We are a university robotics group that teaches and runs field trials on a simulated planetary surface.
We need a six-wheeled exploration rover with a camera mast and a sensor arm, for our own experiments and open days.

1. With arm stowed and wheels straight, it is at most 1,400 mm long, 1,000 mm wide and 1,000 mm high. Two people lift it, so at most 20 kg.
2. The body clears the ground by 300 mm. All six wheels stay down with any one of them on a 100 mm block. Both front wheels climb a 35 mm ledge together.
3. It drives at 5 m a minute or more, and turns on the spot.
4. The camera looks out from at least 750 mm, pans through 300° and tilts 40° up and down.
5. The arm brings our colour sensor within 20 mm of level ground ahead of the wheels, looking down, with 50 g of extra payload. It must not sink when power is cut.
6. It uses our pin-and-beam kit: 4.8 mm holes at 8 mm pitch. At 7.4 V the kit's servos give 0.17 N m at 520°/s and 0.55 A, and stall at 0.41 N m and 1.65 A. Their 24 mm hubs take a 4.8 mm cross axle. Each controller runs four motors. Visible faces should look kit-built and accept kit pins.
7. Motor leads have fixed 9 by 10 mm plugs at both ends, and must be replaceable.
8. It drives for an hour on one charge, and charges without being opened. A stop control cuts all motor power; releasing it restarts nothing.
9. It works in a dry, dusty yard, warmed to 50 °C by the sun. It needs no protection from rain.
10. We build one a year. Cost matters moderately: a mid-priced research machine, maintained by students with hand tools.
11. Our workshop has lathes, mills, saws, a router, a laser, welding and printers. Suppliers offer casting, moulding, sheet work, gear cutting, grinding, plating, powder printing and circuit boards.

# The design

**What the ledge asks of a wheel**

I budget 15 kg, or 147 N. The rocker pivot will lie 511 mm behind the front axle and 346 mm ahead of the bogie pivot. With the weight over it, the front pair carries 346/857 = 40%, or 29.7 N a wheel.

On a 35 mm ledge a 130 mm wheel has a lever of √(65² − 30²) = 57.7 mm, so it needs 1.71 N m without help from behind. A 90 mm wheel needs less torque, but its contact normal stands 77° from vertical instead of 63°, which asks for far more grip. I take 130 mm.

A servo driving the wheel directly stalls at 0.41 N m. An 8-tooth pinion on a 44-tooth gear gives 5.5:1, so 0.41 × 5.5 × 0.92 = 2.07 N m at stall and 0.86 N m rated. Speed is 520/5.5 = 95°/s, or 6.4 m a minute. At the full 20 kg the ledge would take 2.28 N m, so the mass budget matters.

**Keeping six wheels down**

A rigid frame lifts wheels off a 100 mm block. Springs fare badly too: one that adds only half of a wheel's 25 N over 100 mm has a rate of 0.125 N/mm, and sinks about 200 mm under the standing load.

A rocker and bogie on each side need no springs. A front wheel on the block turns its rocker by 6.7°, half of it relative to the body. A middle wheel turns the bogie by about 14° relative to the rocker. The ranges are ±20° for the rocker and −39° to 45° for the bogie. Beyond −39° the middle wheel meets the belly.

The body must hold the rockers' mean angle. With the arm out, I estimate 13 N m of pitch, or 6.5 N m a side. Bevels of 6 mm pitch radius would see 1,080 N. A 100 mm lever on each rocker, linked to a pivoting bar inside the body, sees 65 N.

The rockers are 22 mm square aluminium tube with 1.5 mm walls, mitred and welded. At the rear tube's first lead slot the bogie's 43.8 N acts 298 mm away: 13.1 N m on 410 mm³, or 32 MPa. A 12 mm steel tube runs through the body as the rocker shaft, so the plastic walls don't take the bending. Over 30 K, each 244 mm half of the body grows about 0.57 mm more than the steel. Each rocker has 0.8 mm of end float for this.

**Turning**

The four corner wheels steer about axes through their middles. Turning a loaded 117 mm wide wheel in place takes about 0.6 × 29.7 × 0.117/4 = 0.52 N m. The servo stands upright behind a tower. A bevel pair turns its drive downward, and 8:56 on a kit turntable gives 1.0 N m rated. Travel is ±60°.

**A body on the kit's grid**

Loose kit beams would need hundreds of joints, each with play. I make each rigid group of beams one piece, and keep its 4.8 mm holes, windows and shallow seams. Spring pins join the pieces through holes reamed together.

At one machine a year no mould pays:

- Boxes, legs and arm links with inner seats are sintered PA12. It needs open windows to let the powder out, and reamed seats for fits.
- Flat frames, walls and belly tiles are 8 mm ABS, routed and drilled in their edges.
- Deck panels are 3 mm ABS, laser-cut, with pin holes along the 10 mm ribs between their windows. That leaves 2.6 mm on each side of a hole.
- The rocker shaft, wheel axles and hinge pins are turned.

The belly hangs on sixteen screws; the pins beside them only locate it.

**The mast**

A tower stands on the belly and carries a turntable. Pan has 8:56 and 1.1 N m; on level ground it meets little more than friction. Tilt has 8:40 and 24:40, giving 1.2 N m. A half-kilogram head 80 mm above its axis needs 0.28 N m at 45°.

**An arm that stays up**

Spur gears alone would hold the arm only by motor drag. Lift and elbow therefore have single-start worms of 12 mm pitch diameter. Their lead angle is atan(1/12) = 4.8°, low enough for greased steel on bronze to hold.

- **Lift:** two servos at 66.7:1 give 8.1 N m, against an estimated 5.3 N m for the stretched arm. Two steel gears share the load.
- **Elbow:** 40:1 gives 2.6 N m, against an estimated 2.0 N m.
- **Swing:** 21:1 gives 2.8 N m. The stretched arm's tilt, about 5.7 N m, is too much for a snap-fit turntable, so an aluminium ring gear runs on a 6805 ball bearing.
- **Wrist:** 5:1 gives 0.78 N m. About 0.3 kg at 150 mm needs 0.44 N m.
- **Turret:** a smaller kit motor drives it directly with 0.08 N m. Sensor and payload, 64 g at 18 mm, need 0.011 N m.

The shafts of swing, lift and elbow are hardened steel cross axles in ball bearings. Kit gears are bought in metal.

**Leads, stop and supply**

Leads run inside the tubes. A 9 by 10 plug measures 13.5 mm across its corners, so grommets have a 14 mm bore. Up to three leads share each opening of a rocker, where such a bore has no room for two flat leads beside a plug. These openings are slots, 26 mm long but no wider than a grommet's 16 mm hole, and edged with rubber strip that leaves 24 by 14 mm. Mast and arm leads pass through the middles of their turntables.

Eighteen motors need five controllers. All stalled, they draw at most 18 × 1.65 = 29.7 A, hence a 40 A pack and a 30 A fuse. Each controller has a 7.5 A fuse for its 6.6 A. A start button is to latch the power board on, and the stop button to drop the latch; the circuit isn't in the model yet. Both buttons sit at one side of the rear deck, and a charging socket at the other.

**Building and servicing it**

Belly tiles come first, then the arm's ledge, frames, walls and rails. Mast tower, controllers and power tray follow, then rocker shaft and differential. Each suspension side is built apart and slides onto the shaft. Neck, arm and deck go on last. Each deck panel comes off after four screws; in normal use the rear one comes off only for a fuse.

**Check against the brief**

- **Size:** met; 1,238 long, 868 wide, 896 high.
- **Mass:** to be tested. The budget is 15 kg, but solid printed walls may bring it to about 17 kg.
- **Clearance:** met; about 349 mm under the lowest pin heads.
- **100 mm block:** met, within the joint ranges above.
- **35 mm ledge:** to be tested. Torque suffices only near stall, and the rear wheels must push to give the front ones grip. At 17 kg it takes 1.94 of the 2.07 N m, so the front wheels' load must be weighed; if it is higher, the drives need a higher ratio.
- **Speed:** met; 6.4 m a minute.
- **Spot turn:** met, with some scrub. About the middle axle the front wheels need 63° and have 60°, so they scrub a little. That costs each 0.6 × 29.7 × sin 3° = 0.9 N of drag, or 0.06 N m of its drive's 0.86 N m.
- **Camera:** met; 852 mm high when level and about 765 mm when tilted fully down, 340° of pan, ±45° of tilt.
- **Sensor at the ground:** to be tested; about 15 mm as drawn, but the rim of the turret's turntable is then only about 4 mm up. The lift gears' backlash alone gives that rim 0.24/20 × 410 = 4.9 mm of play, half of it downward from there, so the lift's angle must be corrected for play and sag.
- **50 g payload:** to be tested. The estimated torques leave a margin, but the arm's mass is still to be weighed.
- **Arm holds without power:** missed at the wrist, which has only its motor's drag and may sink. Lift and elbow stand on their worms, which is to be tested. The wrist needs a worm like the elbow's, which slows it to 520/40 = 13°/s. Still to be worked out: whether it fits beside the forearm's leads, and whether the elbow, already at 2.0 of its 2.6 N m, can carry it. Swing and turret have only drag too, so on a slope the arm may swing downhill; they need a brake or worm as well.
- **Kit parts and looks:** met; the main faces of body, legs, mast and arm have pin holes. The deck and the head's lid, which would otherwise take no pin, have rows of 4.8 mm holes at 8 mm pitch. A pin grips only 3 mm of the deck and 2 mm of the lid, so it carries only light things there.
- **Replaceable leads:** to be tested. A plug passes an empty grommet, and in a rocker's slot it has room beside two leads: together they take 9 + 2 × 2.4 = 13.8 mm of the 24 mm. But six leads share the arm's 19 mm hub, so the later plugs must squeeze past; if they can't, the hub must be widened.
- **One hour's driving:** to be tested. Six drives at 0.55 A would run 7.5/3.3 = 2.3 h, before the controllers' draw.
- **Charging and stop:** missed so far. Latch, stop button and charging socket are chosen for it, but the power board's circuit has to be worked out: how the latch switches 30 A, drops with the stop button and stays off, and how the charger reaches the pack.
- **Dust and 50 °C:** the float covers the growth. The plastic pins' grip, the motors and the pack still need a trial at 50 °C, and the charger must wait while the pack is above its charging limit, usually 45 °C. Dust is to be tested, since the flanged ball bearings are sealed but the gears, turntables and plain hinges are open.
- **Care with hand tools:** missed for the seventeen larger servos. Their hubs are bonded to steel axles, so changing one means breaking the bond or replacing the axle too. Screwed collars must hold the axles instead; room for them has to be found.
- **Cost:** not costed; I must get quotes before release.

The wheels have no brake, so a stopped rover may roll on a slope. Before the first trial I measure, with warm gears, the slope on which it still stands with power cut. The group has yet to say whether trials can stay well below it; if not, the drives need brakes.

Some weak spots stay open. Some arm positions would hit the deck, and the controller's program, still to be written, must exclude them. Both lift servos at stall would push about 630 N along their worm, so it must also hold each to its rated 0.55 A. That leaves 630 × 0.17/0.41 = 261 N, and still gives the 8.1 N m. Whether the bearings and their printed seats bear this has to be proved before release. The elbow's worm sees half the push on smaller bearings, and needs the same limit and proof.

The model that follows still lacks the wrist's worm, a hold for swing and turret, the collars on the servos' axles and the power board's circuit, and I won't release it without them.

design.py (build123d, millimetres) builds the pieces and their assembly, and ends with product, the parts list, where each made piece names the folder of its shop programs. Its other words: bodies: what moves as one, the first standing still; joins: how the copies of a body hold; joints: a tree, each at 0 in the pose drawn; stops: copies that meet at the end of a range; loops: pins that close a linkage; couples: gears, screws, belts and cables; rolls: how it runs on the floor; cables: drawn only; order: each copy with the way it comes from, and how far; show: about six seconds of the product at work; along: threaded on before the wire is fixed; yearly: how many are made in a year; spec: the ratings, loads, sizes and flows of such a product; drives: what moves each axis; tools: tool points with their payload; tolerances: datums, sizes and fits that matter, by piece. Part 1 of 5:

FILE: design.py
"""Six-wheeled rocker-bogie rover on the 8 mm grid of a pin-and-beam kit, with a camera mast and a five-axis arm.

x runs to the rover's left, y to the rear, z up; y = 0 is the front face of the body.
Each rigid cluster of kit beams is one piece that keeps the beams' holes, windows and seams.
"""

import math
from collections import defaultdict, namedtuple
from functools import cache

from build123d import *


# ---- The beam system
U = 8  # hole pitch, and a beam's section
HOLE = 4.8  # pin hole; also across a cross axle
RIM, RIM_DEPTH = 6.2, 0.8  # counterbore of a pin hole
RIB = 1.8  # a cross axle's ribs
PIN_GRIP, AXLE_GRIP = 0.08, 0.04  # interference of a pin in its hole, and of a plastic axle in a cross bore
PIN_SLOT = 0.6  # of a spring pin, as fitted
CROSS_PILOT = 3.4  # drilled before a cross bore is broached
AXLE_BORE = 5.0  # a lightly loaded cross axle runs in it
LEAD_IN = 0.4  # at bores, seats and forks
STEEL_PLAY = 0.04  # of a steel axle in a cross bore, for its epoxy
SEAM = 0.4  # depth of the vee between two beams; the beams are one piece
FRAME_L, FRAME_W = 7 * U, 5 * U  # an open frame
WINDOW_L, WINDOW_W, WINDOW_R = 5 * U, 3 * U, 1.6  # its window
SKIN, THIN = 4, 2.4  # walls of lattice boxes, and of plain shells
GAP = 0.2  # play a side between printed faces
BOSS = 9  # round a pin
BACKLASH = 0.12  # off each gear's teeth; all gears are module 1
PINION_W, GEAR_W, JOINT_TEETH = 7, 6, 40
EDGE_DEPTH = 8.5  # of holes in a plate's edge
CLIP_TAIL, PIN_HEAD = 2.5, 2  # a hinge pin past its clip, and its head
GEAR_PINS = [(a * u, b * v) for u, v in ((4, 12), (12, 4)) for a in (1, -1) for b in (1, -1)]
M3_HOLE, M4_HOLE, M5_HOLE = 3.4, 4.5, 5.1  # the M5 bolts carry the links, and fit closely
LEAD_D, BEND_R = 2.4, 9  # a flat six-core lead's thickness, and its bends
PLUG_WAY = 11  # the least height of a lead's way: its plugs are 9 x 10
SCREW_PILOT = 2.3  # for 2.9 mm thread-forming screws

# ---- Flanged ball bearings. Each is bonded into a reamed seat, and the shaft lines a row of them up while the bond sets
INCH = 25.4
Bearing = namedtuple("Bearing", "name bore inner outside width flange flange_t seat")
F688 = Bearing("Bearing", 8, 10.6, 16, 5, 18, 1.1, 16.1)
FR166 = Bearing("Small bearing", 3 / 16 * INCH, 6.4, 3 / 8 * INCH, INCH / 8, 10.7, 0.8, 9.6)  # these two take a steel cross axle
FR3 = Bearing("Large bearing", 3 / 16 * INCH, 7.2, INCH / 2, 5, 14.4, 1.1, 12.8)

# ---- Worms of lift and elbow: one start, right hand, greased. At their lead angle of 4.8 degrees they hold the arm without power
WORM_D, WORM_L, WORM_ROOM = 12, 14, 19  # pitch diameter, length of the thread, room between its bearings
WORM_YIELD = 0.42  # steel on bronze

ROCKER_SWING, BAR_SWING, STEER_RANGE = 20, 8.8, (-60, 60)
BOGIE_RANGE = (-39, 45)  # at -40 the middle wheel meets the belly
PAN_RANGE, TILT_RANGE = (-170, 170), (-45, 45)
# Not every mix of the arm's ranges is free: it unfolds before it lifts, and the controller keeps it off the deck
SWING_RANGE, LIFT_RANGE, ELBOW_RANGE, WRIST_RANGE, TURRET_RANGE = (0, 150), (-30, 60), (0, 235), (-20, 90), (-170, 170)  # with the wrist further back, the turret meets the forearm

# ---- Kit servo, about its hub: along its body, and toward its drum
HUB_D, HUB_W = 24, 24
SERVO_DRUM, SERVO_DRUM_D, SERVO_DRUM_W = (62, 16), 34, 40
SERVO_LUG, SERVO_HEEL, SERVO_FOOT, SERVO_SOCKET = (32, 16), (56, -8), (72, -8), (90, 15)
SERVO_TORQUE, SERVO_STALL, SERVO_SPEED = 0.17, 0.41, 520  # at 7.4 V: N m, N m, degrees a second under load
SERVO_ROOM = 0.4  # where a servo goes in between two bosses
MESH_YIELD = 0.92  # of one pair of gears

# ---- Kit turntable
TABLE_TEETH, TABLE_H, TABLE_RING, TABLE_BORE = 56, 8, 5, 22
TABLE_LUG, TABLE_REACH = 16, 32  # lugs from the axis; an 8-tooth pinion from the axis

# ---- Wheels
WHEEL_R = 65
WHEEL_ROWS, WHEEL_RINGS, RING_W, LINK_T = 48, 15, 7.8, 7.4
SPOKES, SPOKE_END = 8, 57.3
STOP_HEAD_D, STOP_HEAD_H = 7, 7.4  # the grey pin's bush
AXLE_D, AXLE_FLAT, AXLE_THREAD, GEAR_PLAY = 8, 3, 10, 0.03  # the flat is measured from the axis
AXLE_END, AXLE_SHOULDER, AXLE_HEAD = 28, 76.3, 121  # from the wheel's middle
AXLE_PLAY, WHEEL_FLOAT = 0.02, 0.8  # off the axle for its bearings; end float, more than leg and spider stray
WHEEL_GEAR_TEETH, WHEEL_GEAR_W, WHEEL_GEAR_X = 44, 8, 72.6  # an 8-tooth pinion drives it
DRIVE_REACH = (8 + WHEEL_GEAR_TEETH) / 2
NEST_GAP, WHEEL_GEAR_MOUTH = 0.5, 9.2  # the gear lies in a nest until the axle finds its lead-in

# ---- Legs, from the wheel's middle: x outward, z up
LEG_IN, LEG_OUT, LEG_FOOT, LEG_DEPTH = 60, 132, -36, 56
CORE_Y = LEG_DEPTH / 2 - SKIN
BRACKET_TOP, BRACKET_END = 164, -28
DRIVE_X = 96  # middle of the drive servo
CORNER_HUB = (-DRIVE_REACH * math.sin(math.radians(25)), DRIVE_REACH * math.cos(math.radians(25)))
MIDDLE_HUB = (0, DRIVE_REACH)
KNEE, SLANT, SLANT_L = 40, math.degrees(math.atan2(3, 4)), 176
SLANT_TUBE_X, SLANT_SEAT, SLANT_STEP, SLANT_BOLTS = 88, 104, 116, (120, 160)
# The face of a corner bracket, hole by hole from its upper outer corner: o a hole, P a pin, T a turntable pin.
BRACKET_FACE = """
..PooPooPPoPPooToToo
...ooooooooooooo...P
o.ooooooooooooo.....
P.oooooooooooooo..oo
P.ooooooooooooo.o...
Pooooooooooooooo.o.P
ooooooooooooooo.o.o.
P.......oooooooo...P
o..o.oo...Poooooo...
P.o
o.....o
P.o.o
P.....o
o.o.o
P.....o
o.o...o
P..o.o
o
Poooooooo
P.ooooooo
o.ooooooo
o.ooooooo
..ooooooo
..ooooooo
..PoooooP
"""
MIDDLE_FACE = """
P..o.o.P
..o.o.o
..o.o.o
...o.o
Poooooooo
o.ooooooo
o.ooooooo
o.ooooooo
..ooooooo
..ooooooo
..PoooooP
"""

# ---- Steering blocks, from the steering axis at their underside: y toward the body
STEER_X, FRONT_Y, REAR_Y, MIDDLE_X = 302, -116, 992, 270
STEER_Z = WHEEL_R + BRACKET_TOP + TABLE_H
BLOCK_W, BLOCK_FRONT, BLOCK_BACK, BLOCK_H, TOWER_H = 72, -24, 60, 64, 126
STEER_SHAFT = TABLE_REACH * math.cos(math.radians(45))  # its x and y
STEER_HUB_Z, BEVEL_BACK = 32, 9
BOLT_ASIDE = 4.5  # where leads pass a bolt in a tube, it lies off the middle
SPIGOT_Z, SPIGOT_SEAT, SPIGOT_L, SPIGOT_BOLTS = 24, 6, 48, [(18, BOLT_ASIDE), (42, BOLT_ASIDE)]
BLOCK_STUDS, BLOCK_TOP_PINS = (10, 18, 36, 56), [(y, 57) for y in (-4, 4, 12, 44)]  # pins in a front block's back, and along its top
ZERO_REACH, ZERO_D, ZERO_TURN = 42, 6, 71  # the stop that the steering is zeroed against, 3 degrees past its range
TONGUE_L, TONGUE_PINS = 24, (16, 48)

# ---- Rockers and bogies
TUBE, TUBE_WALL = 22, 1.5
FRONT_SLOPE, REAR_SLOPE = 22.5, 20
FRONT_RUN, REAR_RUN = 464, 392  # from the steering block to the apex, and on to the bogie pivot
PIVOT_RUN, STUB = 24, 20  # apex to rocker pivot; tube past the bogie pivot
APEX_Y = FRONT_Y + BLOCK_BACK + FRONT_RUN * math.cos(math.radians(FRONT_SLOPE))
APEX_Z = STEER_Z + SPIGOT_Z + FRONT_RUN * math.sin(math.radians(FRONT_SLOPE))
PIVOT_Y = APEX_Y + PIVOT_RUN * math.cos(math.radians(REAR_SLOPE))
PIVOT_Z = APEX_Z - PIVOT_RUN * math.sin(math.radians(REAR_SLOPE))
BOGIE_Y = APEX_Y + REAR_RUN * math.cos(math.radians(REAR_SLOPE))
BOGIE_Z = APEX_Z - REAR_RUN * math.sin(math.radians(REAR_SLOPE))
BOGIE_RUN = (BOGIE_Z - WHEEL_R - KNEE) / math.sin(math.radians(SLANT))  # pivot to the middle leg's knee
MIDDLE_Y = BOGIE_Y - BOGIE_RUN * math.cos(math.radians(SLANT))
BOGIE_TUBE_X = MIDDLE_X + SLANT_TUBE_X - STEER_X  # outboard of the rocker
BOGIE_NOSE, BOGIE_BOLT, BOGIE_OUT = 16, (-40, -BOLT_ASIDE), 92
BOGIE_BACK = REAR_Y - BLOCK_BACK - BOGIE_Y
LEAD_HOLE, GROMMET_BORE = 16, 14  # where leads enter a tube; a plug passes the grommet
LEAD_SLOT = 26  # length of a rocker's openings: there a plug passes two leads
FRONT_LEAD, REAR_LEADS, BOGIE_LEADS = 70, (80, 340), (-130, -18)  # from the apex, and from the bogie pivot
BOGIE_TUBE_BOLTS = [(s - BOGIE_RUN, 0) for s in SLANT_BOLTS] + [BOGIE_BOLT]
SHAFT_D, SHAFT_BORE, SHAFT_PLAY = 12, 8, 0.06  # the rocker shaft is a drawn tube, ground under size before its zinc
HUB_OD, HUB_BORE, HUB_IN, HUB_OUT = 18, 14, 245.2, 322  # the rocker's hub
BOGIE_PIN_D, SLEEVE_OD, SLEEVE_BORE, SLEEVE_IN, SLEEVE_OUT = 10, 16, 12, -19, 38
FLANGE_T = 1  # of the plain bushes
END_FLOAT = 0.8
SHAFT_GROOVE = HUB_OUT + FLANGE_T + END_FLOAT
SPACER_D, SPACER_HOLE, SPACER_BORE, SPACER_L = 8, 8.1, 5.3, TUBE - TUBE_WALL  # round a bolt: it goes through one wall of a tube, and bears on the other

# ---- Differential: a lever stands beside each wall; links and bar lie inside the body
PLATE_T = 4
LEVER_X, LEVER_L, LEVER_W = 249, 100, 24
PEG_D, PEG_L, PEG_REACH = 8, 24, 56
LINK_X, LINK_L, ROD_L, BAR_BORE = 220, 110, 70, 10
LINK_Z = PIVOT_Z + LEVER_L
BAR_Y, BAR_Z, BAR_END = PIVOT_Y + LINK_L, LINK_Z - 5 - TUBE / 2, LINK_X + 9

# ---- Body
BODY_W, BODY_L, BELLY_Z, WALL_H = 480, 840, 356, 180
FLOOR_Z, WALL_X = BELLY_Z + U, BODY_W / 2 - U
DECK_Z, DECK_T = FLOOR_Z + WALL_H, 3
TILE_W, TILE_L = BODY_W / 2, BODY_L // 3
TILE_FRAMES = (28, 92, 148, 212)  # middles of its frames, from the rover's centre line
FRAME_HOLES = (-24, -8, 8, 24)  # along a frame's long rail
RAIL_W, RAIL_H, RAIL_PINS, RAIL_STUDS = 16, 40, (20, 260), (4, 36)
BELLY_STUDS = [(220, y) for y in (124, 164, 204, 244, 276)] + [(188, y) for y in (196, 236, 276)]
CROSS_Y = (4, TILE_L + 4, 2 * TILE_L + 4, BODY_L - 4)  # front frame, cross frames, rear wall
BEAM_Y = CROSS_Y[2] + (U + TUBE) / 2
CROSS_PINS, BELLY_PINS = (36, 84, 172), (-188, -52, 52, 188)  # heights in the walls; places in the belly
SILL_H, HEADER_H, SILL_END = 32, 20, 132
FRONT_BELLY_PINS, FRONT_PINS = (*BELLY_PINS[:3], 116), {1: (172,), -1: (76, 172)}
BELLY_SCREWS, BELLY_PILOT, BELLY_PILOT_DEPTH = (-116, -4, 4, 116), 2.8, 13  # the belly hangs on these 3.5 mm screws, and its pins locate it
FRONT_BELLY_SCREWS = (*BELLY_SCREWS[:3], 68)
TILE_PINS = (44, 196)  # from tile to tile
BAR_BOLTS = [(x, BAR_Z - FLOOR_Z) for x in (-24, 24)]
DECK_JOINTS, DECK_SCREWS = (0, 160, CROSS_Y[2], BODY_L), (28, 140, 196, 532, 588, 812)  # three panels, each comes off alone
PLATE_BOLTS = [(y, FLOOR_Z + z) for y in (372, 412) for z in (44, 84)]
BRICK_W, BRICK_L, BRICK_H = 72, 110, 44
BRICKS = {"arm": (36, 180), "master": (-52, 180), "left": (140, 460), "right": (-140, 460), "rear": (36, 460)}
BRICK_PINS, BRICK_PORT_Z, BRICK_USB = [(-16, -24), (16, 24)], 30, (-21, 14)
TRAY_AT, TRAY_PINS = (0, 700), [(x, y) for x in (-68, 68) for y in (-56, 56)]
BOARD_W, BOARD_L, BOARD_T, BOARD_AT, BOARD_Z = 110, 64, 1.6, (0, -32), 10
OUTLETS, OUTLET_Y, INLET_Y, INLET_PITCH = (-36, -18, 0, 18, 36), -24, 23, 7.2  # sockets on the power board; the inlet is an XT60
BOARD_PLUGS, PLUG_PITCH = {"stop": (17, 16), "start": (27, 16), "charge": (26, 26), "thermistor": (37, 26)}, 2.5  # JST XH
BOARD_HOLES, FUSE_PEG = [(x, y) for x in (-50, 50) for y in (-27, 27)], (-20, 24.5)  # the main fuse's holder has a peg
PACK, PACK_AT, PACK_SCREW = (68, 56, 38), (0, 38), 42  # 2S3P of 18650 cells
FOAM_T, FOAM_SQUEEZE = 3, 1  # the pad under the battery's strap
STOP_AT, STOP_HOLE = (204, 788), 22.3  # in a corner, where two walls bear the blow
START_AT, START_HOLE, CHARGE_AT, CHARGE_HOLE = (204, 740), 12.2, (-204, 788), 16.2  # a 12 mm button, and a GX16 socket
DECK_WINDOW = (48, 30)
ANTENNA_AT, ANTENNA_SIDE, ANTENNA_LEAN, ANTENNA_TURN = (-216, 480, 662), 96, 17, 15
ANTENNA_FOOT, ANTENNA_SCREWS = (-216, 498), [(-10, -12), (-10, 12), (14, 0)]
ANTENNA_PINS = [(x, z) for x in (-8, 8) for z in (-8, 8)]

# ---- Mast
MAST_X, MAST_Y, MAST_H, MAST_W, PAN = -160, 184, 284, 72, 25
TOP_LUGS = ((16, 16), SERVO_LUG)  # the mast's servos hang on these two holes
MAST_PINS = [(-28, -20), (20, -20), (-28, 20), (4, 20)]
PAN_HUB_Z = 82
PAN_ZERO_REACH, PAN_ZERO_TURN = 45, -45  # a nub on the tower's corner meets the neck's finger 3 degrees past either end of the range
NECK_Z = FLOOR_Z + MAST_H + TABLE_H
TILT_HUB_Z, TILT_SHAFT_Z, TILT_Z = 58, 82, 114  # above the neck's foot
NECK_W, KNOB_X, YOKE_W, TILT_SERVO_X = 37.6, -77, 50, 14
COLLAR_PINS = [(x, 96) for x in (-16, 0, 16)]
HEAD_FLOOR, HEAD_H, HEAD_LEFT, HEAD_RIGHT, HEAD_LEDGE, HEAD_D = 34, 88, -136, 96, 136, 184
HEAD_EYE, LID_T = (52, 82), 2
HEAD_POSTS = [(x, y) for x in (HEAD_LEFT + 4, HEAD_RIGHT - 4) for y in (24, HEAD_D / 2 - 4)]
YOKE_PINS = [(x, y) for x in (-20, 20) for y in (-24, 24)]
CAMERA_Y, CAMERA_PINS = THIN + GAP - HEAD_D / 2, [(28, -80), (68, -80)]

# ---- Arm
SWING_X, SWING_Y, LEDGE_H, LEDGE_W = 176, -80, 24, 56
SWING_LINE = (-0.28, 0.96)  # the swing gears stand on it
SWING_IDLER, SWING_SHAFT, SWING_HUB = 48, 74, 96  # 8 teeth on 36, then 12 on the ring through an idler of 40
# The arm's turntable has the kit's outside, but is made of aluminium round a 6805 ball bearing
SWING_BORE, SWING_INNER, SWING_OUTSIDE, SWING_W = 25, 28.8, 37, 7
RING_SEAT = SWING_OUTSIDE + 0.05  # the bearing is bonded into it
RING_LIP, RING_LIP_BORE, RING_SKIRT, RING_PILOT, RING_PILOT_H = 2.8, 34.6, 51, 40, 1.2
RING_FOOT = -RING_LIP - SWING_W  # heights from the platform's underside
SWING_HUB_BORE, SWING_FLANGE, SWING_FLANGE_TOP, SWING_HUB_FOOT = 19, 52, RING_FOOT - 1, -16
CIRCLIP_GROOVE, CIRCLIP_SLOT, CIRCLIP_T = 23.9, 1.3, 1.2  # DIN 471, for 25
RING_SCREW_R, RING_SCREW_TURN, HUB_SCREW_R, HUB_SCREW_TURN, HUB_SCREW_SINK = 22, 65, 21, 25, 5  # four M3 each
SWING_SERVO, SWING_HUB_Z = (-0.6, 0.8), 52
LEDGE_WALL_PINS, LEDGE_SILL_PINS = [(y, z) for y in (20, 92) for z in (36, 44)], [(104, 12), (124, 12)]
LEDGE_BELLY_PINS = [(124, 84), (204, 84)]
PLATFORM_Z = FLOOR_Z + LEDGE_H + TABLE_H
LIFT_X, LIFT_HUB_Z, LIFT_Z, LIFT_SERVO_Y = -24, 20, 46, 36  # from the platform's middle
LIFT_WHEEL_TEETH, LIFT_PINION_TEETH = 20, 12  # bevels, the worm on its wheel, then two pinions on the lift gears
LIFT_SHAFT_Z = LIFT_HUB_Z + (WORM_D + LIFT_WHEEL_TEETH) / 2
LIFT_SHAFT = (LIFT_X + math.sqrt(((LIFT_PINION_TEETH + JOINT_TEETH) / 2) ** 2 - (LIFT_Z - LIFT_SHAFT_Z) ** 2), LIFT_SHAFT_Z)
LIFT_CHEEK_Y = 16.3  # the pillar's outside, at its bearings
FORK_W, LUG_T, LUG_R = 34, 6, 16.5
HINGE_D, HINGE_PLAY = 8, 0.05  # a reamed bore, and what comes off its pin
ARM_W = 56
UPPER_LOW, UPPER_HIGH, UPPER_END, UPPER_JOIN = -36, 28, -352, -72  # from the lift axis
ELBOW_X, ELBOW_Z = -324, 59
ELBOW_HUB_Z, ELBOW_SERVO_Y, ELBOW_GEAR_Y = -19, -3.6, 15.6  # bevels, and a leaning shaft with the worm on the elbow's wheel
ELBOW_REACH = (WORM_D + JOINT_TEETH) / 2
ELBOW_LEAN = math.degrees(math.asin(ELBOW_REACH / (ELBOW_Z - ELBOW_HUB_Z)))
ELBOW_WORM = (ELBOW_Z - ELBOW_HUB_Z) * math.cos(math.radians(ELBOW_LEAN))  # along its shaft
POST_R, FORE_NECK = 7, 39  # round the worm's bearings; the forearm is only a fork so far from the elbow
POST_CAP = 8  # over the worm: it takes the thrust of the opened forearm
UPPER_PINS = [(x, z) for x in (UPPER_JOIN - 36, UPPER_JOIN - 4) for z in (-16, 0)]
CHEEK_W, CHEEK_TOP, CHEEK_PINS = 72, 88, [(-24, -32), (8, -32), (8, 0)]
FORE_JOIN, FORE_END, WRIST_X = 88, 368, 356  # from the elbow
FORE_PINS = [(x, z) for x in (FORE_JOIN + 4, FORE_JOIN + 52) for z in (-16, 16)]
FORE_STUDS = [(44 + FRAME_L * k, -20) for k in range(6)]
WRIST_HUB = (WRIST_X - 24 * math.cos(math.radians(25)), 24 * math.sin(math.radians(25)))
WRIST_SERVO_Y, WRIST_W, WRIST_TOP, TURRET_X = -2, 47.4, 39, 34
TURRET_MOTOR_Z, TURRET_MOTOR_PINS = 22, [(-8, -8), (8, -32)]
TURRET_H, SENSOR_Z, SENSOR_PINS = 128, 106, (-8, 8)
TURRET_ZERO_REACH, TURRET_ZERO_D = 32, 4  # two pegs meet 3 degrees past either end of the turret's range


# ======== Features. Across x a point is (y, z), across y it is (x, z), across z it is (x, y).

AXES = {"x": Vector(1, 0, 0), "y": Vector(0, 1, 0), "z": Vector(0, 0, 1)}
X, Y, Z = AXES.values()
SIDES = (1, -1)


def across(axis, at):
    return {"x": Plane.YZ.offset(at), "y": Plane.XZ.offset(-at), "z": Plane.XY.offset(at)}[axis]


def spot(axis, at, point):
    return across(axis, at).from_local_coords(tuple(point))


def steps(first, last, pitch=U):
    return [first + k * pitch for k in range(round((last - first) / pitch) + 1)]


def grid(us, vs):
    return [(u, v) for u in us for v in vs]


def around(middles, offsets):
    return [m + o for m in middles for o in offsets]


def polar(radius, degrees):
    return radius * math.cos(math.radians(degrees)), radius * math.sin(math.radians(degrees))


def quartet(radius, degrees):
    """A place, and its mirror images across x and y."""
    x, y = polar(radius, degrees)
    return grid((x, -x), (y, -y))


def marked(face, marks, top):
    """The places of these marks in a leg's hole map, whose first row lies at the height top."""
    rows = face.strip("\n").split("\n")
    return [(LEG_OUT - U / 2 - U * c, top - U * r) for r, row in enumerate(rows) for c, mark in enumerate(row) if mark in marks]


def block(x0, x1, y0, y1, z0, z1):
    return [Solid.make_box(abs(x1 - x0), abs(y1 - y0), abs(z1 - z0), Plane((min(x0, x1), min(y0, y1), min(z0, z1))))]


def prism(axis, start, end, *corners, r=0):
    face = Face(Wire.make_polygon(corners))
    face = face.fillet_2d(r, face.vertices()) if r else face
    return [Solid.extrude(across(axis, start) * face, AXES[axis] * (end - start))]


def rods(axis, start, end, points, d):
    return [Solid.make_cylinder(d / 2, abs(end - start), Plane(spot(axis, min(start, end), p), z_dir=AXES[axis])) for p in points]


def beam(axis, start, end, a, b, width=U - 2 * GAP):
    """A round-ended beam between two hole centres."""
    run = Vector(b) - Vector(a)
    with BuildSketch() as outline:
        with Locations((Vector(a) + Vector(b)) / 2):
            SlotCenterToCenter(run.length, width, rotation=math.degrees(math.atan2(run.Y, run.X)))
    return [Solid.extrude(across(axis, start) * outline.face(), AXES[axis] * (end - start))]


def windows(axis, start, end, middles, w, h, r=WINDOW_R):
    (one,) = prism(axis, start, end, (-w / 2, -h / 2), (w / 2, -h / 2), (w / 2, h / 2), (-w / 2, h / 2), r=r)
    return [Pos(spot(axis, 0, m)) * one for m in middles]


def holes(axis, start, end, points, rims=1):
    """Pin holes, counterbored at start (rims=1), at both ends (2) or not at all (0)."""
    depth = abs(end - start)
    mouth = [(RIM / 2, 0), (RIM / 2, RIM_DEPTH), (HOLE / 2, RIM_DEPTH)] if rims else [(HOLE / 2, 0)]
    floor = [(HOLE / 2, depth - RIM_DEPTH), (RIM / 2, depth - RIM_DEPTH), (RIM / 2, depth)] if rims == 2 else [(HOLE / 2, depth)]
    one = turned((0, 0), *mouth, *floor, (0, depth))
    return [Plane(spot(axis, start, p), z_dir=AXES[axis] * (end - start)) * one for p in points]


def eased(axis, start, end, points, d, flare):
    r, depth = d / 2, abs(end - start)
    one = turned((0, 0), (r + flare, 0), (r, LEAD_IN), (r, depth - LEAD_IN), (r + flare, depth), (0, depth))
    return [Plane(spot(axis, min(start, end), p), z_dir=AXES[axis]) * one for p in points]


def bores(axis, start, end, points, d):
    """Holes with a lead-in at each end."""
    return eased(axis, start, end, points, d, LEAD_IN)


def discs(axis, start, end, points, d):
    """Round lugs with a lead-in on each rim."""
    return eased(axis, start, end, points, d, -LEAD_IN)


def bearing_seats(size, seats, depth, before=0):
    """Each seat is the point of a bearing's flanged face, and the way that it looks; before is the room in front of it."""
    r, flange, floor = size.seat / 2, size.flange / 2 + 0.3, -size.flange_t
    one = turned((0, before), (flange, before), (flange, floor), (r + 0.3, floor), (r, floor - 0.3), (r, -depth), (0, -depth))
    return [Plane(point, z_dir=out) * one for point, out in seats]


def seams(axis, at, lines):
    """Vee grooves in the face at this place; each line is (u0, v0, u1, v1)."""
    grooves = []
    for u0, v0, u1, v1 in lines:
        a, run = spot(axis, at, (u0, v0)), spot(axis, 0, (u1 - u0, v1 - v0))
        wide, deep = run.normalized().cross(AXES[axis]) * SEAM, AXES[axis] * SEAM
        grooves.append(Solid.extrude(Face(Wire.make_polygon([a + wide, a + deep, a - wide, a - deep])), run))
    return grooves


def level(vs, u0, u1):
    return [(u0, v, u1, v) for v in vs]


def upright(us, v0, v1):
    return [(u, v0, u, v1) for u in us]


def turned(*profile):
    """A solid of revolution about z, through (radius, z) corners."""
    return Solid.revolve(Face(Wire.make_polygon([(r, 0, z) for r, z in profile])), 360, Axis.Z)


def both(axis, solids):
    """These features, and their mirror images across the middle."""
    return solids + [s.mirror(across(axis, 0)) for s in solids]


def laid(place, solids):
    return [place * s for s in solids]


def pad(*features):
    add([s for f in features for s in f])


def cut(*features):
    add([s for f in features for s in f], mode=Mode.SUBTRACT)


def cross(start, end, grip=AXLE_GRIP):
    """A cross bore along z; without grip, the axle itself."""
    with BuildSketch() as section:
        Rectangle(2 * HOLE, RIB - grip)
        Rectangle(RIB - grip, 2 * HOLE)
        Circle((HOLE - grip) / 2, mode=Mode.INTERSECT)
    return [Solid.extrude(Pos(0, 0, start) * section.face(), (0, 0, end - start))]


def flatted(start, end, play):
    """The wheel axle's section with its flat, along z."""
    with BuildSketch() as section:
        Circle(AXLE_D / 2 + play)
        with Locations((AXLE_FLAT + play, 0)):
            Rectangle(AXLE_D, AXLE_D, align=(Align.MIN, Align.CENTER), mode=Mode.SUBTRACT)
    return [Solid.extrude(Pos(0, 0, start) * section.face(), (0, 0, end - start))]


def tooth_half(teeth, radius):
    """Half a tooth's angle at this radius: a 20 degree involute, undercut where a rack's tip would pass."""
    r, pressure = teeth / 2, math.radians(20)
    roll = math.acos(min(r * math.cos(pressure) / radius, 1))
    half = (math.pi / 2 - BACKLASH) / teeth + math.tan(pressure) - pressure - math.tan(roll) + roll
    s, tip = math.sqrt(max(radius**2 - (r - 1) ** 2, 0)), math.pi / 4 - math.tan(pressure) + BACKLASH / 2
    return min(half, *(math.pi / teeth - math.atan(k * s / (r - 1)) + (k * s - tip) / r for k in SIDES)) if teeth < 17 else half


def gear_face(teeth):
    """With a tooth on +x."""
    radii = [teeth / 2 + h for h in (-1.25, -0.7, -0.2, 0.4, 1)]
    edges = []
    for k in range(teeth):
        rise, fall, after = ([polar(r, math.degrees(2 * math.pi * n / teeth + s * tooth_half(teeth, r))) for r in radii] for n, s in ((k, -1), (k, 1), (k + 1, -1)))
        edges += [Edge.make_spline([Vector(p) for p in rise]), Edge.make_line(rise[-1], fall[-1])]
        edges += [Edge.make_spline([Vector(p) for p in fall[::-1]]), Edge.make_line(fall[0], after[0])]
    return Face(Wire(edges))


def toothed(teeth, start, end):
    """A spur gear along z."""
    return [Solid.extrude(Pos(0, 0, start) * gear_face(teeth), (0, 0, end - start))]


def worm_toothed(teeth, width):
    """A worm's wheel about z = 0: its teeth slant at the worm's lead angle."""
    twist = math.degrees(2 * width / (WORM_D * teeth))
    return [Solid.extrude_linear_with_rotation(Pos(0, 0, -width / 2) * Rot(0, 0, -twist / 2) * gear_face(teeth), (0, 0, 0), (0, 0, width), twist)]


def table_seat(axis, face, way, reach):
    """What takes a turntable's half in the face z = face: pockets for its lugs, its cable way, and pin holes along axis."""
    lugs = block(-12 - GAP, 12 + GAP, TABLE_LUG - 4 - GAP, TABLE_LUG + 4 + GAP, face, face + way * (U + GAP))
    pins = holes("y", reach, TABLE_LUG, grid((-U, U), [face + way * U / 2]))
    return laid(Rot(0, 0, -90 if axis == "x" else 0), both("y", lugs + pins)) + rods("z", face, face + way * 12, [(0, 0)], TABLE_BORE - 2)


def servo_points(hub, along, up, points=(SERVO_LUG, SERVO_FOOT)):
    """Where a servo's mounting holes lie, in the plane in which its hub and its two directions are given."""
    return [(hub[0] + a * along[0] + b * up[0], hub[1] + a * along[1] + b * up[1]) for a, b in points]


def sloped(y, z, degrees):
    """A frame whose y runs up a slope from this point."""
    return Pos(0, y, z) * Rot(degrees, 0, 0)


# ======== Bought pieces


@cache
def make_servo_case():
    half, drum = HUB_W / 2, SERVO_DRUM_W / 2
    with BuildPart() as case:
        pad(rods("z", -drum, drum, [SERVO_DRUM], SERVO_DRUM_D))  # motor drum
        fillet(case.edges().filter_by(GeomType.CIRCLE), 1.5)
        pad(beam("z", -16, 16, (46, 6), (58, 11), 18))  # fairing over the first gears
        pad(prism("z", GAP - half, half - GAP, (0, -11.7), (50, -11.7), (78, 4), (50, 11.7), (0, 11.7)), rods("z", -3.8, 3.8, [(0, 0)], 23.4))  # gear case
        pad(windows("z", -10, 10, [(SERVO_SOCKET[0] - 9, SERVO_SOCKET[1])], 18, 22, 3))
        pad(beam("z", -half, half, (16, 16), SERVO_LUG), block(16, 32, 10, 16, -4, 4))
        pad(beam("z", -half, half, SERVO_HEEL, SERVO_FOOT), block(56, 72, -8, 2, -4, 4))
        cut(both("z", rods("z", 3.8, half, [(0, 0)], HUB_D + 2 * GAP)), rods("z", -half, half, [(0, 0)], 12.2))
        cut(holes("z", half, -half, grid((16, 24, 32), [16]) + grid((56, 72), [-8]), 2))
        cut(windows("x", SERVO_SOCKET[0] - 10, SERVO_SOCKET[0], [(SERVO_SOCKET[1], 0)], 9, 10, 0))  # six-way latching socket
    return case.part


@cache
def make_servo_hub():
    r, half = HUB_D / 2, HUB_W / 2
    with BuildPart() as hub:
        add(turned((0, -half), (r - 0.6, -half), (r, 0.6 - half), (r, -3.9), (6, -3.9), (6, 3.9), (r, 3.9), (r, half - 0.6), (r - 0.6, half), (0, half)))
        cut(cross(-half, half), both("z", holes("z", half, 5, [polar(U, a) for a in (0, 90, 180, 270)], 0)))
    return hub.part


@cache
def make_turret_motor():
    with BuildPart() as case:
        pad(windows("z", -72, 0, [(0, 0)], 24, 24, 3), block(-12, 12, -16, 16, -36, -4))
        cut(rods("z", -16, 0, [(0, 0)], 10.2), both("y", holes("y", 16, 7, TURRET_MOTOR_PINS)))
        cut(windows("z", -72, -62, [(0, 0)], 10, 9, 0))  # socket
    return case.part


@cache
def make_turret_motor_output():
    with BuildPart() as output:
        pad(rods("z", -15.9, 0, [(0, 0)], 10))
        cut(cross(-15, 0))
    return output.part


def table_lugs(face, way):
    pad(both("y", beam("y", TABLE_LUG - 4, TABLE_LUG + 4, (-U, face + way * 4), (U, face + way * 4), U - GAP) + block(-6, 6, TABLE_LUG - 4, TABLE_LUG + 4, face, face + way)))
    cut(holes("y", -20, 20, grid((-U, 0, U), [face + way * 4]), 0))


@cache
def make_turntable_ring():
    with BuildPart() as ring:
        pad(toothed(TABLE_TEETH, 0, TABLE_RING))
        add(turned((0, 0), (21, 0), (21, 6.5), (22.5, 6.5), (22.5, 7.3), (0, 7.3)))  # the race that snaps into the base
        cut(rods("z", 0, TABLE_H, [(0, 0)], TABLE_BORE))
        table_lugs(0, -1)
    return ring.part


@cache
def make_turntable_base():
    with BuildPart() as base:
        race = [(21.1, TABLE_RING + 0.05), (26.5, TABLE_RING + 0.05), (26.5, TABLE_H), (TABLE_BORE / 2, TABLE_H)]
        add(turned(*race, (TABLE_BORE / 2, 7.35), (22.6, 7.35), (22.6, 6.45), (21.1, 6.45)))
        table_lugs(TABLE_H, 1)
    return base.part


@cache
def make_kit_gear(teeth, wide=False):
    """They are bought in metal: the kit's plastic teeth would break at these torques."""
    half = PINION_W / 2
    with BuildPart() as gear:
        pad(toothed(teeth, -half, half) if teeth < 17 or wide else toothed(teeth, -2, 2) + rods("z", -half, half, [(0, 0)], 7.4))
        cut(cross(-half, half))
        if teeth > 17 and not wide:
            cut(holes("z", -2, 2, GEAR_PINS if teeth > 30 else [polar(7, a) for a in (45, 135, 225, 315)], 0))
    return gear.part


@cache
def make_bevel_gear():
    """12 teeth for shafts at right angles; the origin is the cones' apex."""
    cone, slant = 6 * math.sqrt(2), math.sqrt(0.5)
    with BuildPart() as gear:
        add(turned((0, -BEVEL_BACK), (4.2, -BEVEL_BACK), (5.15, -6.85), (3.6, -4.8), (0, -4.8)))
        teeth = []
        for k in range(12):
            sections = []
            for size in (1, 0.72):
                flanks = [[(s * (cone + h) * math.sin(tooth_half(17, 8.5 + h) - 0.004), h) for h in (-1.5, 0, 0.9)] for s in SIDES]
                a, b = ([Vector(6 + h * slant, t, h * slant - 6) * size for t, h in flank] for flank in flanks)
                sections.append(Wire([Edge.make_three_point_arc(*a), Edge.make_line(a[2], b[2]), Edge.make_three_point_arc(*b[::-1]), Edge.make_line(b[0], a[0])]))
            teeth.append(Rot(0, 0, 30 * k) * Solid.make_loft(sections, ruled=True))
        pad(teeth)
        cut(cross(-BEVEL_BACK, 0))
    return gear.part


@cache
def make_cross_axle(length):
    with BuildPart() as axle:
        pad(cross(-length, 0, grip=0))
    return axle.part


@cache
def make_steel_axle(length):
    """For the shafts whose load would bend or twist a plastic axle."""
    with BuildPart() as axle:
        pad(cross(-length, 0, grip=AXLE_GRIP + STEEL_PLAY))
    return axle.part


@cache
def make_pin(length):
    """A slotted spring pin has no collar or beads: it is pushed through both pieces once they lie together, and its spring holds it."""
    r = (HOLE + PIN_GRIP) / 2
    with BuildPart() as pin:
        add(turned((1.4, 0), (r, 0), (r, LEAD_IN - length), (r - LEAD_IN, -length), (1.4, -length)))
        cut(block(0, HOLE, -PIN_SLOT / 2, PIN_SLOT / 2, -length, 0))
    return pin.part


@cache
def make_stop_pin():
    r, head = (HOLE + PIN_GRIP) / 2, (STOP_HEAD_D + PIN_GRIP) / 2
    with BuildPart() as pin:
        add(turned((1.4, STOP_HEAD_H), (head, STOP_HEAD_H), (head, 5.8), (2.8, 5.8), (2.8, 1.6), (head, 1.6), (head, 0), (r, 0), (r, -15.6), (2, -16), (1.4, -16)))
    return pin.part


@cache
def make_inner_ring(size):
    with BuildPart() as ring:
        add(turned((size.bore / 2, 0), (size.inner / 2, 0), (size.inner / 2, -size.width), (size.bore / 2, -size.width)))
    return ring.part


@cache
def make_outer_ring(size):
    bore, r, flange = size.inner / 2 + 0.1, size.outside / 2, size.flange / 2
    with BuildPart() as ring:
        add(turned((bore, 0), (flange, 0), (flange, -size.flange_t), (r, -size.flange_t), (r, -size.width), (bore, -size.width)))
    return ring.part


@cache
def make_circlip():
    inner = CIRCLIP_GROOVE / 2
    with BuildPart() as clip:
        with BuildSketch():
            with Locations((0, 0.6)):
                Circle(inner + 2.4)
            Rectangle(12.2, 2 * inner, align=(Align.CENTER, Align.MAX))  # lugs
            Circle(inner + 4.4, mode=Mode.INTERSECT)
            Circle(inner, mode=Mode.SUBTRACT)
            Rectangle(4.2, 2 * inner, align=(Align.CENTER, Align.MAX), mode=Mode.SUBTRACT)
            with Locations((-4.1, -13.8), (4.1, -13.8)):
                Circle(1, mode=Mode.SUBTRACT)
        extrude(amount=CIRCLIP_T)
    return clip.part


@cache
def make_bush(bore, length, flange):
    r, end = bore / 2 + 0.02, FLANGE_T - length
    with BuildPart() as bush:
        add(turned((r, FLANGE_T), (flange / 2, FLANGE_T), (flange / 2, 0), (bore / 2 + 1, 0), (bore / 2 + 1, end + 0.8), (bore / 2 + 0.55, end), (r, end)))
    return bush.part


@cache
def make_screw(d, length, head, height, key, domed=False):
    with BuildPart() as screw:
        Cylinder(head / 2, height, align=(Align.CENTER, Align.CENTER, Align.MIN))
        fillet(screw.edges().sort_by(Axis.Z)[-1], height * (0.75 if domed else 0.1))
        add(turned((0, 0), (d / 2, 0), (d / 2, 0.12 * d - length), (0.38 * d, -length), (0, -length)))
        with BuildSketch(Plane.XY.offset(height)):
            RegularPolygon(key / 2, 6, major_radius=False)
        extrude(amount=-0.55 * height, mode=Mode.SUBTRACT)
    return screw.part


@cache
def make_hexagon_bolt(d, length, flats, height):
    with BuildPart() as bolt:
        with BuildSketch():
            RegularPolygon(flats / 2, 6, major_radius=False)
        extrude(amount=height)
        add(turned((0, 0), (d / 2, 0), (d / 2, 0.12 * d - length), (0.38 * d, -length), (0, -length)))
    return bolt.part


@cache
def make_grommet():
    bore, groove, flange = GROMMET_BORE / 2, LEAD_HOLE / 2, 9.3
    with BuildPart() as grommet:
        add(turned((bore, 2), (flange, 2), (flange, 0), (groove, 0), (groove, -TUBE_WALL), (flange, -TUBE_WALL), (flange, -TUBE_WALL - 2), (bore, -TUBE_WALL - 2)))
        fillet([e for e in grommet.edges().filter_by(GeomType.CIRCLE) if e.radius > groove + 1], 0.8)
    return grommet.part


def lead_slot(start, end, y=0, width=LEAD_HOLE):
    """A rocker's opening for leads, along its tube."""
    reach = (LEAD_SLOT - LEAD_HOLE) / 2
    return beam("z", start, end, (0, y - reach), (0, y + reach), width)


@cache
def make_slot_edging():
    """A rubber strip, pushed onto the edge of a rocker's slot."""
    lip = 18.6
    with BuildPart() as edging:
        pad(lead_slot(-TUBE_WALL - 2, -TUBE_WALL, width=lip), lead_slot(-TUBE_WALL, 0), lead_slot(0, 2, width=lip))
        cut(lead_slot(-TUBE_WALL - 2, 2, width=GROMMET_BORE))
    return edging.part


@cache
def make_tapping_screw(d, length, head, height):
    with BuildPart() as screw:
        add(turned((0, height), (head / 3, height), (head / 2, 0.58 * height), (head / 2, 0), (d / 2, 0), (d / 2, 0.8 * d - length), (d / 10, -length), (0, -length)))
        cut(block(-d / 2, d / 2, -d / 8, d / 8, 0.42 * height, height), block(-d / 8, d / 8, -d / 2, d / 2, 0.42 * height, height))
    return screw.part


@cache
def make_nut(d, flats, height, collar=0):
    with BuildPart() as nut:
        with BuildSketch():
            RegularPolygon(flats / 2, 6, major_radius=False)
        extrude(amount=height)
        if collar:
            pad(rods("z", height, height + collar, [(0, 0)], flats - 0.5))
        cut(rods("z", 0, height + collar, [(0, 0)], d))
    return nut.part


@cache
def make_washer(bore, outside, thickness):
    with BuildPart() as washer:
        add(turned((bore / 2, 0), (outside / 2, 0), (outside / 2, thickness), (bore / 2, thickness)))
    return washer.part


@cache
def make_e_clip(groove, thickness):
    with BuildPart() as clip:
        with BuildSketch():
            Circle(groove)
            Circle(groove / 2, mode=Mode.SUBTRACT)
            Polygon((0, -0.4 * groove), (1.1 * groove, -0.45 * groove), (1.1 * groove, 0.45 * groove), (0, 0.4 * groove), align=None, mode=Mode.SUBTRACT)
        extrude(amount=thickness)
    return clip.part


@cache
def make_round(d, start, end):
    with BuildPart() as bar:
        pad(rods("z", start, end, [(0, 0)], d))
        chamfer(bar.edges().filter_by(GeomType.CIRCLE), max(0.6, d / 10))
    return bar.part


@cache
def make_rod_end():
    with BuildPart() as body:
        pad(rods("y", -3, 3, [(0, 0)], 16), rods("z", -27, -6.8, [(0, 0)], 8.8))
        with BuildSketch(Plane.XY.offset(-27)):
            RegularPolygon(4.5, 6, major_radius=False)
        extrude(amount=4)
        cut(rods("z", -27, -16, [(0, 0)], 5))
        Sphere(5.585, mode=Mode.SUBTRACT)
    return body.part


@cache
def make_rod_end_ball():
    with BuildPart() as ball:
        Sphere(5.555)
        Box(12, 8, 12, mode=Mode.INTERSECT)
        cut(rods("y", -4, 4, [(0, 0)], 5))
    return ball.part


@cache
def make_brick():
    with BuildPart() as brick:
        pad(windows("z", 0, BRICK_H, [(0, 0)], BRICK_W, BRICK_L, 6))
        chamfer(brick.edges().group_by(Axis.Z)[-1], 2)
        pad(windows("z", BRICK_H, BRICK_H + 1.5, [(0, -26), (-13, -26), (13, -26), (0, -15), (0, -37)], 10, 8))  # keys
        cut(windows("z", BRICK_H - 1, BRICK_H, [(0, 20)], 48, 36))  # display
        cut(both("y", windows("y", BRICK_L / 2, BRICK_L / 2 - 10, grid((-21, -7, 7, 21), [BRICK_PORT_Z]), 10, 9, 0)))  # motor and sensor ports
        cut(windows("y", BRICK_L / 2, BRICK_L / 2 - 10, [BRICK_USB], 13, 6, 0))
        cut(rods("y", BRICK_L / 2, BRICK_L / 2 - 9, [(0, 10)], 6), holes("z", 0, U + 1, BRICK_PINS, 0))  # supply inlet, pin holes
    return brick.part


@cache
def make_battery_pack():
    with BuildPart() as pack:
        pad(windows("x", -PACK[0] / 2, PACK[0] / 2, [(0, PACK[2] / 2)], PACK[1], PACK[2], 9))
    return pack.part


@cache
def make_foam_pad():
    with BuildPart() as foam:
        Box(60, 14, FOAM_T, align=(Align.CENTER, Align.CENTER, Align.MAX))
    return foam.part


@cache
def make_stop_button():
    with BuildPart() as body:
        add(turned((0, -13), (11, -13), (11, 0), (14.75, 0), (14.75, 10), (13.75, 11), (9.15, 11), (9.15, 5), (0, 5)))
    return body.part


@cache
def make_stop_button_head():
    with BuildPart() as head:
        pad(rods("z", 20, 39, [(0, 0)], 30))
        fillet(head.edges().sort_by(Axis.Z)[-1], 9)
        pad(rods("z", 10.1, 20, [(0, 0)], 18.2))
    return head.part


@cache
def make_stop_button_nut():
    with BuildPart() as nut:
        add(turned((11, -8), (14.5, -8), (14.5, -2), (11, -2)))
    return nut.part


@cache
def make_stop_button_contacts():
    with BuildPart() as contacts:
        pad(windows("z", -19, -13, [(0, 0)], 29.5, 29.5, 2), block(-5, 5, -19, 19, -47, -19))
        cut(both("y", block(-2.2, 2.2, 13, 19, -41, -37)))  # terminals
    return contacts.part


START_TABS, CHARGE_CUPS = [(-2.5, 0), (2.5, 0)], [polar(3.8, a) for a in (30, 150, 270)]


@cache
def make_start_button():
    with BuildPart() as body:
        add(turned((0, -18), (5, -18), (5, -12), (6, -12), (6, 0), (7, 0), (7, 0.7), (6.2, 1.5), (4.6, 1.5), (4.6, -2.6), (0, -2.6)))
        pad(windows("z", -23, -18, START_TABS, 0.5, 2.2, 0))
    return body.part


@cache
def make_start_button_head():
    with BuildPart() as head:
        pad(rods("z", -1, 1.8, [(0, 0)], 9))
        fillet(head.edges().sort_by(Axis.Z)[-1], 0.25)
    return head.part


@cache
def make_start_button_nut():
    with BuildPart() as nut:
        with BuildSketch(Plane.XY.offset(-2)):
            RegularPolygon(7, 6, major_radius=False)
            Circle(6.04, mode=Mode.SUBTRACT)
        extrude(amount=-3)
    return nut.part


@cache
def make_charge_socket():
    """Its flange lies behind the panel. The contacts are female, so that no live metal can be touched."""
    with BuildPart() as socket:
        add(turned((0, -7.5), (8, -7.5), (8, -2.5), (9.5, -2.5), (9.5, 0), (8, 0), (8, 11.1), (7.6, 11.5), (0, 11.5)))
        cut(rods("z", 2, 11.5, CHARGE_CUPS, 2.1), block(-1.1, 1.1, 5.6, 7.2, 2, 11.5))  # contacts, and the key
        pad(rods("z", -12, -7.5, CHARGE_CUPS, 2))
    return socket.part


@cache
def make_camera():
    """It stands on the head's floor; the origin lies under the middle of its front."""
    eye = HEAD_EYE[1] - HEAD_FLOOR - SKIN
    with BuildPart() as camera:
        pad(windows("y", 0, 6, [(0, eye / 2 + 15)], 64, eye + 30, 3), block(-32, 32, 0, 20, 0, 10), windows("y", 6, 20, [(0, eye)], 40, 40, 4))
        cut(rods("y", 0, 4, [(0, eye)], 24))
        pad(rods("y", 1, 4, [(0, eye)], 16))  # lens
        cut(holes("z", 0, U + 1, [(x - HEAD_EYE[0], y - CAMERA_Y) for x, y in CAMERA_PINS], 0))
    return camera.part


@cache
def make_colour_sensor():
    with BuildPart() as sensor:
        pad(windows("y", -16, 24, [(0, 0)], 23.6, 23.6, 2), beam("y", -17.5, -16, (0, -2.5), (0, 3.5), 11))
        cut(rods("y", -17.5, -16.5, [(0, -3)], 6), rods("y", -17.5, -16.5, [(0, 4.5)], 4))  # lamp and eye
        cut(both("x", holes("x", 11.8, 3, grid(SENSOR_PINS, [0]), 0)), windows("y", 14, 24, [(0, 0)], 10, 9, 0))
    return sensor.part


# ======== Wheels and legs


@cache
def make_wheel_drum():
    """Rings of two-hole links on 48 axles, in one piece; z is the wheel's axis."""
    pitch, half = WHEEL_R - LINK_T / 2, WHEEL_RINGS * RING_W / 2
    turn = 360 / WHEEL_ROWS
    with BuildPart() as ring:
        with BuildSketch():
            Circle(pitch + 0.8)
            Circle(pitch - 0.8, mode=Mode.SUBTRACT)
            with PolarLocations(pitch, WHEEL_ROWS):
                Circle(LINK_T / 2)
            with PolarLocations(pitch - 0.4, WHEEL_ROWS // 2, start_angle=turn / 2):
                Rectangle(5.8, 7.2)  # a link fills every other gap
            with PolarLocations(pitch, WHEEL_ROWS):
                Circle(2, mode=Mode.SUBTRACT)
        extrude(amount=RING_W)
    rings = [Pos(0, 0, k * RING_W - half) * Rot(0, 0, k % 2 * turn) * ring.solid() for k in range(WHEEL_RINGS)]
    with BuildPart() as middle:
        add(rings.pop(WHEEL_RINGS // 2))
        cut(*(laid(Rot(0, 0, 360 * k / SPOKES), rods("x", SPOKE_END - 1, WHEEL_R + 1, [(0, 0)], STOP_HEAD_D)) for k in range(SPOKES)))
    with BuildPart() as drum:
        add(middle.solid().fuse(*rings, glue=True))
    return drum.part

@cache
def make_wheel_spider():
    """Eight spokes and the sleeve that sits on the axle."""
    nose = LEG_IN - WHEEL_FLOAT
    with BuildPart() as spider:
        add(turned((0, -4), (24, -4), (24, -1), (8, -1), (8, nose - 2.2), (F688.inner / 2, nose - 1.2), (F688.inner / 2, nose), (0, nose)))
        spoke = block(0, SPOKE_END, -4, 4, -4, 4) + prism("y", -1, 1, (7, 0), (38, 0), (38, 4), (7, 34))
        pad(*(laid(Rot(0, 0, 360 * k / SPOKES), spoke) for k in range(SPOKES)))
        cut(*(laid(Rot(0, 0, 360 * k / SPOKES), holes("x", SPOKE_END, SPOKE_END - 17, [(0, 0)], 0)) for k in range(SPOKES)))
        cut(flatted(AXLE_END, LEG_IN, GAP / 2), rods("z", -4, AXLE_END, [(0, 0)], M4_HOLE), rods("z", -4, AXLE_END - 4, [(0, 0)], 10))
        cut([turned((0, nose - 0.6), (AXLE_D / 2, nose - 0.6), (AXLE_D / 2 + 0.6, nose), (0, nose))])  # lead-in
    return spider.part


@cache
def make_wheel_axle():
    r, head, floor = (AXLE_D - AXLE_PLAY) / 2, F688.inner / 2, AXLE_END + AXLE_THREAD
    with BuildPart() as axle:
        add(turned((0, AXLE_END), (r - 0.5, AXLE_END), (r, AXLE_END + 0.5), (r, AXLE_HEAD), (head, AXLE_HEAD), (head, AXLE_HEAD + PIN_HEAD), (0, AXLE_HEAD + PIN_HEAD)))
        cut(block(AXLE_FLAT, r, -r, r, AXLE_END, AXLE_SHOULDER))
        cut([turned((0, AXLE_END), (2, AXLE_END), (2, floor), (1.65, floor), (1.65, floor + 3), (0, floor + 4))])  # M4
    return axle.part


@cache
def make_wheel_gear():
    half = WHEEL_GEAR_W / 2
    with BuildPart() as gear:
        pad(toothed(WHEEL_GEAR_TEETH, -half, half))
        cut(flatted(-half, half, GEAR_PLAY), [turned((0, half), (WHEEL_GEAR_MOUTH / 2, half), (0, half - WHEEL_GEAR_MOUTH / 2))])
    return gear.part


WHEEL_SEATS = [((LEG_IN, 0, 0), -X), ((AXLE_HEAD, 0, 0), X)]


def pinion_seat(hub):
    return (LEG_IN + U - GAP - FR166.width, *hub), -X


def wheel_drive_seats(hub, along, up):
    """In a leg: the seats of the wheel's two bearings and of the pinion's, the gear's nest, and the servo's three bosses."""
    mounts = servo_points(hub, along, up)
    outer, nest = AXLE_HEAD - F688.width - 3, WHEEL_GEAR_TEETH / 2 + 1 + NEST_GAP
    corner = nest * math.tan(math.radians(22.5))
    pad(block(LEG_IN, LEG_IN + U, -CORE_Y, CORE_Y, -14, 36), block(outer, LEG_OUT, -11.5, 11.5, -11.5, 11.5), block(outer, outer + 11, -CORE_Y, CORE_Y, -2, 2))
    pad(prism("x", WHEEL_GEAR_X - 1.5, WHEEL_GEAR_X + 1.5, (-CORE_Y, LEG_FOOT + 1), (CORE_Y, LEG_FOOT + 1), (CORE_Y, CORE_Y - corner - nest), (corner, -nest), (-CORE_Y, -nest)))
    pad(rods("x", DRIVE_X + HUB_W / 2, LEG_OUT, mounts, BOSS), rods("x", LEG_IN, DRIVE_X - HUB_W / 2 - SERVO_ROOM, mounts[:1], BOSS))
    cut(bearing_seats(F688, WHEEL_SEATS, 12, LEG_OUT - AXLE_HEAD), bearing_seats(FR166, [pinion_seat(hub)], 4, U))
    cut(holes("x", LEG_OUT, DRIVE_X, mounts), holes("x", LEG_IN, DRIVE_X, mounts[:1]))


def bracket_outline(inner, inset=0):
    """A corner bracket's outline in x and z; inner is the edge of its leg above the wheel's middle."""
    corners = [(BRACKET_END, BRACKET_TOP), (114, BRACKET_TOP), (LEG_OUT, 146), (LEG_OUT, -12), (116, -28), (116, LEG_FOOT), (LEG_IN, LEG_FOOT)]
    corners += [(LEG_IN, 20), (inner, 20), (inner, 100), (52, 100), (52, 92)] if inner > LEG_IN else [(LEG_IN, 92)]
    with BuildSketch() as outline:
        Polygon(*(corners + [(-12, 92), (-12, 100), (BRACKET_END, 100)])[::-1], align=None)
        if inset:
            offset(amount=-inset, kind=Kind.INTERSECTION)
    return outline.sketch


@cache
def make_bracket_core():
    pins = marked(BRACKET_FACE, "P", BRACKET_TOP - 4)
    layers = steps(-16, 16)
    with BuildPart() as core:
        extrude(Plane.XZ * bracket_outline(LEG_IN), amount=CORE_Y, both=True)
        extrude(Plane.XZ * bracket_outline(LEG_IN, THIN), amount=CORE_Y, both=True, mode=Mode.SUBTRACT)
        pad(both("y", windows("y", CORE_Y - U, CORE_Y, pins, U, U, 0)), block(-16, 16, -CORE_Y, CORE_Y, BRACKET_TOP - 11, BRACKET_TOP))
        pad(both("y", block(LEG_IN, 75.5, CORE_Y - THIN, CORE_Y, 36, 100) + block(52, LEG_IN, CORE_Y - THIN, CORE_Y, 93, 100)))  # the beams behind the plates
        wheel_drive_seats(CORNER_HUB, (0, 1), (1, 0))
        cut(table_seat("y", BRACKET_TOP, -1, CORE_Y), both("y", holes("y", CORE_Y, CORE_Y - U - 2, pins, 0)))
        cut(windows("x", BRACKET_END, BRACKET_END + THIN, [(0, 136)], 16, 24))  # the drive lead enters here
        cut(
            both("y", holes("y", CORE_Y, CORE_Y - THIN, grid([70], steps(48, 88)), 0)),
            holes("x", BRACKET_END, BRACKET_END + THIN, grid((-16, 16), steps(120, 144)) + grid((-8, 0, 8), [116]), 0),
            holes("x", LEG_IN, LEG_IN + THIN, grid((-16, 0, 16), steps(48, 80, 16)), 0),
            seams("x", LEG_OUT, upright(around(layers, [4])[:-1], 12, 146)),
            seams("z", BRACKET_TOP, level(around(layers, [4])[:-1], 30, 114)),
            seams("z", LEG_FOOT, level(around(layers, [4])[:-1], LEG_IN, 116)),
        )
        pad(rods("z", BRACKET_TOP - THIN, BRACKET_TOP + ZERO_D, [(ZERO_REACH, 0)], ZERO_D))
    return core.part


BRACKET_SEAMS = level(steps(124, 156), 12, 114) + level([116], 12, LEG_OUT) + level([108], 12, LEG_OUT) + level([100], -12, 52)
BRACKET_SEAMS += level(steps(-28, 12), LEG_IN, 114) + level([20], 76, LEG_OUT) + upright([12], 92, 156) + upright((84, 108, 116, 124), 20, 108)


def bracket_plate(hand):
    """A bracket's perforated face, lying flat with its outside up; hand -1 is its mirror image."""
    with BuildPart() as plate:
        extrude(bracket_outline(76), amount=SKIN)
        cut(prism("z", 0, SKIN, (116, 124.5), (123.5, 124.5), (123.5, 143), (116, 150.5), r=WINDOW_R))  # behind the bent corner beams
        cut(prism("z", 0, SKIN, (116, 11.5), (116, -17), (123.5, -9.5), (123.5, 11.5), r=WINDOW_R))
        cut(prism("z", 0, SKIN, (-12, 132), (-4, 132), (-4, 124), (3.5, 124), (3.5, 148), (-12, 148), r=WINDOW_R))  # the frame under the turntable
        cut(windows("z", 0, SKIN, grid([120], steps(24, 104, 16)), 6, 7), windows("z", 0, SKIN, grid([96], (47, 81, 102)), 7, 7))
        cut(holes("z", SKIN, 0, marked(BRACKET_FACE, "oPT", BRACKET_TOP - 4)), seams("z", SKIN, BRACKET_SEAMS))
        if hand < 0:
            mirror(about=Plane.YZ, mode=Mode.REPLACE)
    return plate.part


@cache
def make_bracket_plate():
    return bracket_plate(1)


@cache
def make_bracket_plate_mirrored():
    return bracket_plate(-1)


MIDDLE_TOP = 52  # of the middle leg's plate
MIDDLE_SEAMS = level(steps(-28, 20), LEG_IN, 116) + upright((68, 76, 116, 124), 20, MIDDLE_TOP)
MIDDLE_FRAME = sloped(0, KNEE, SLANT)  # along its slant
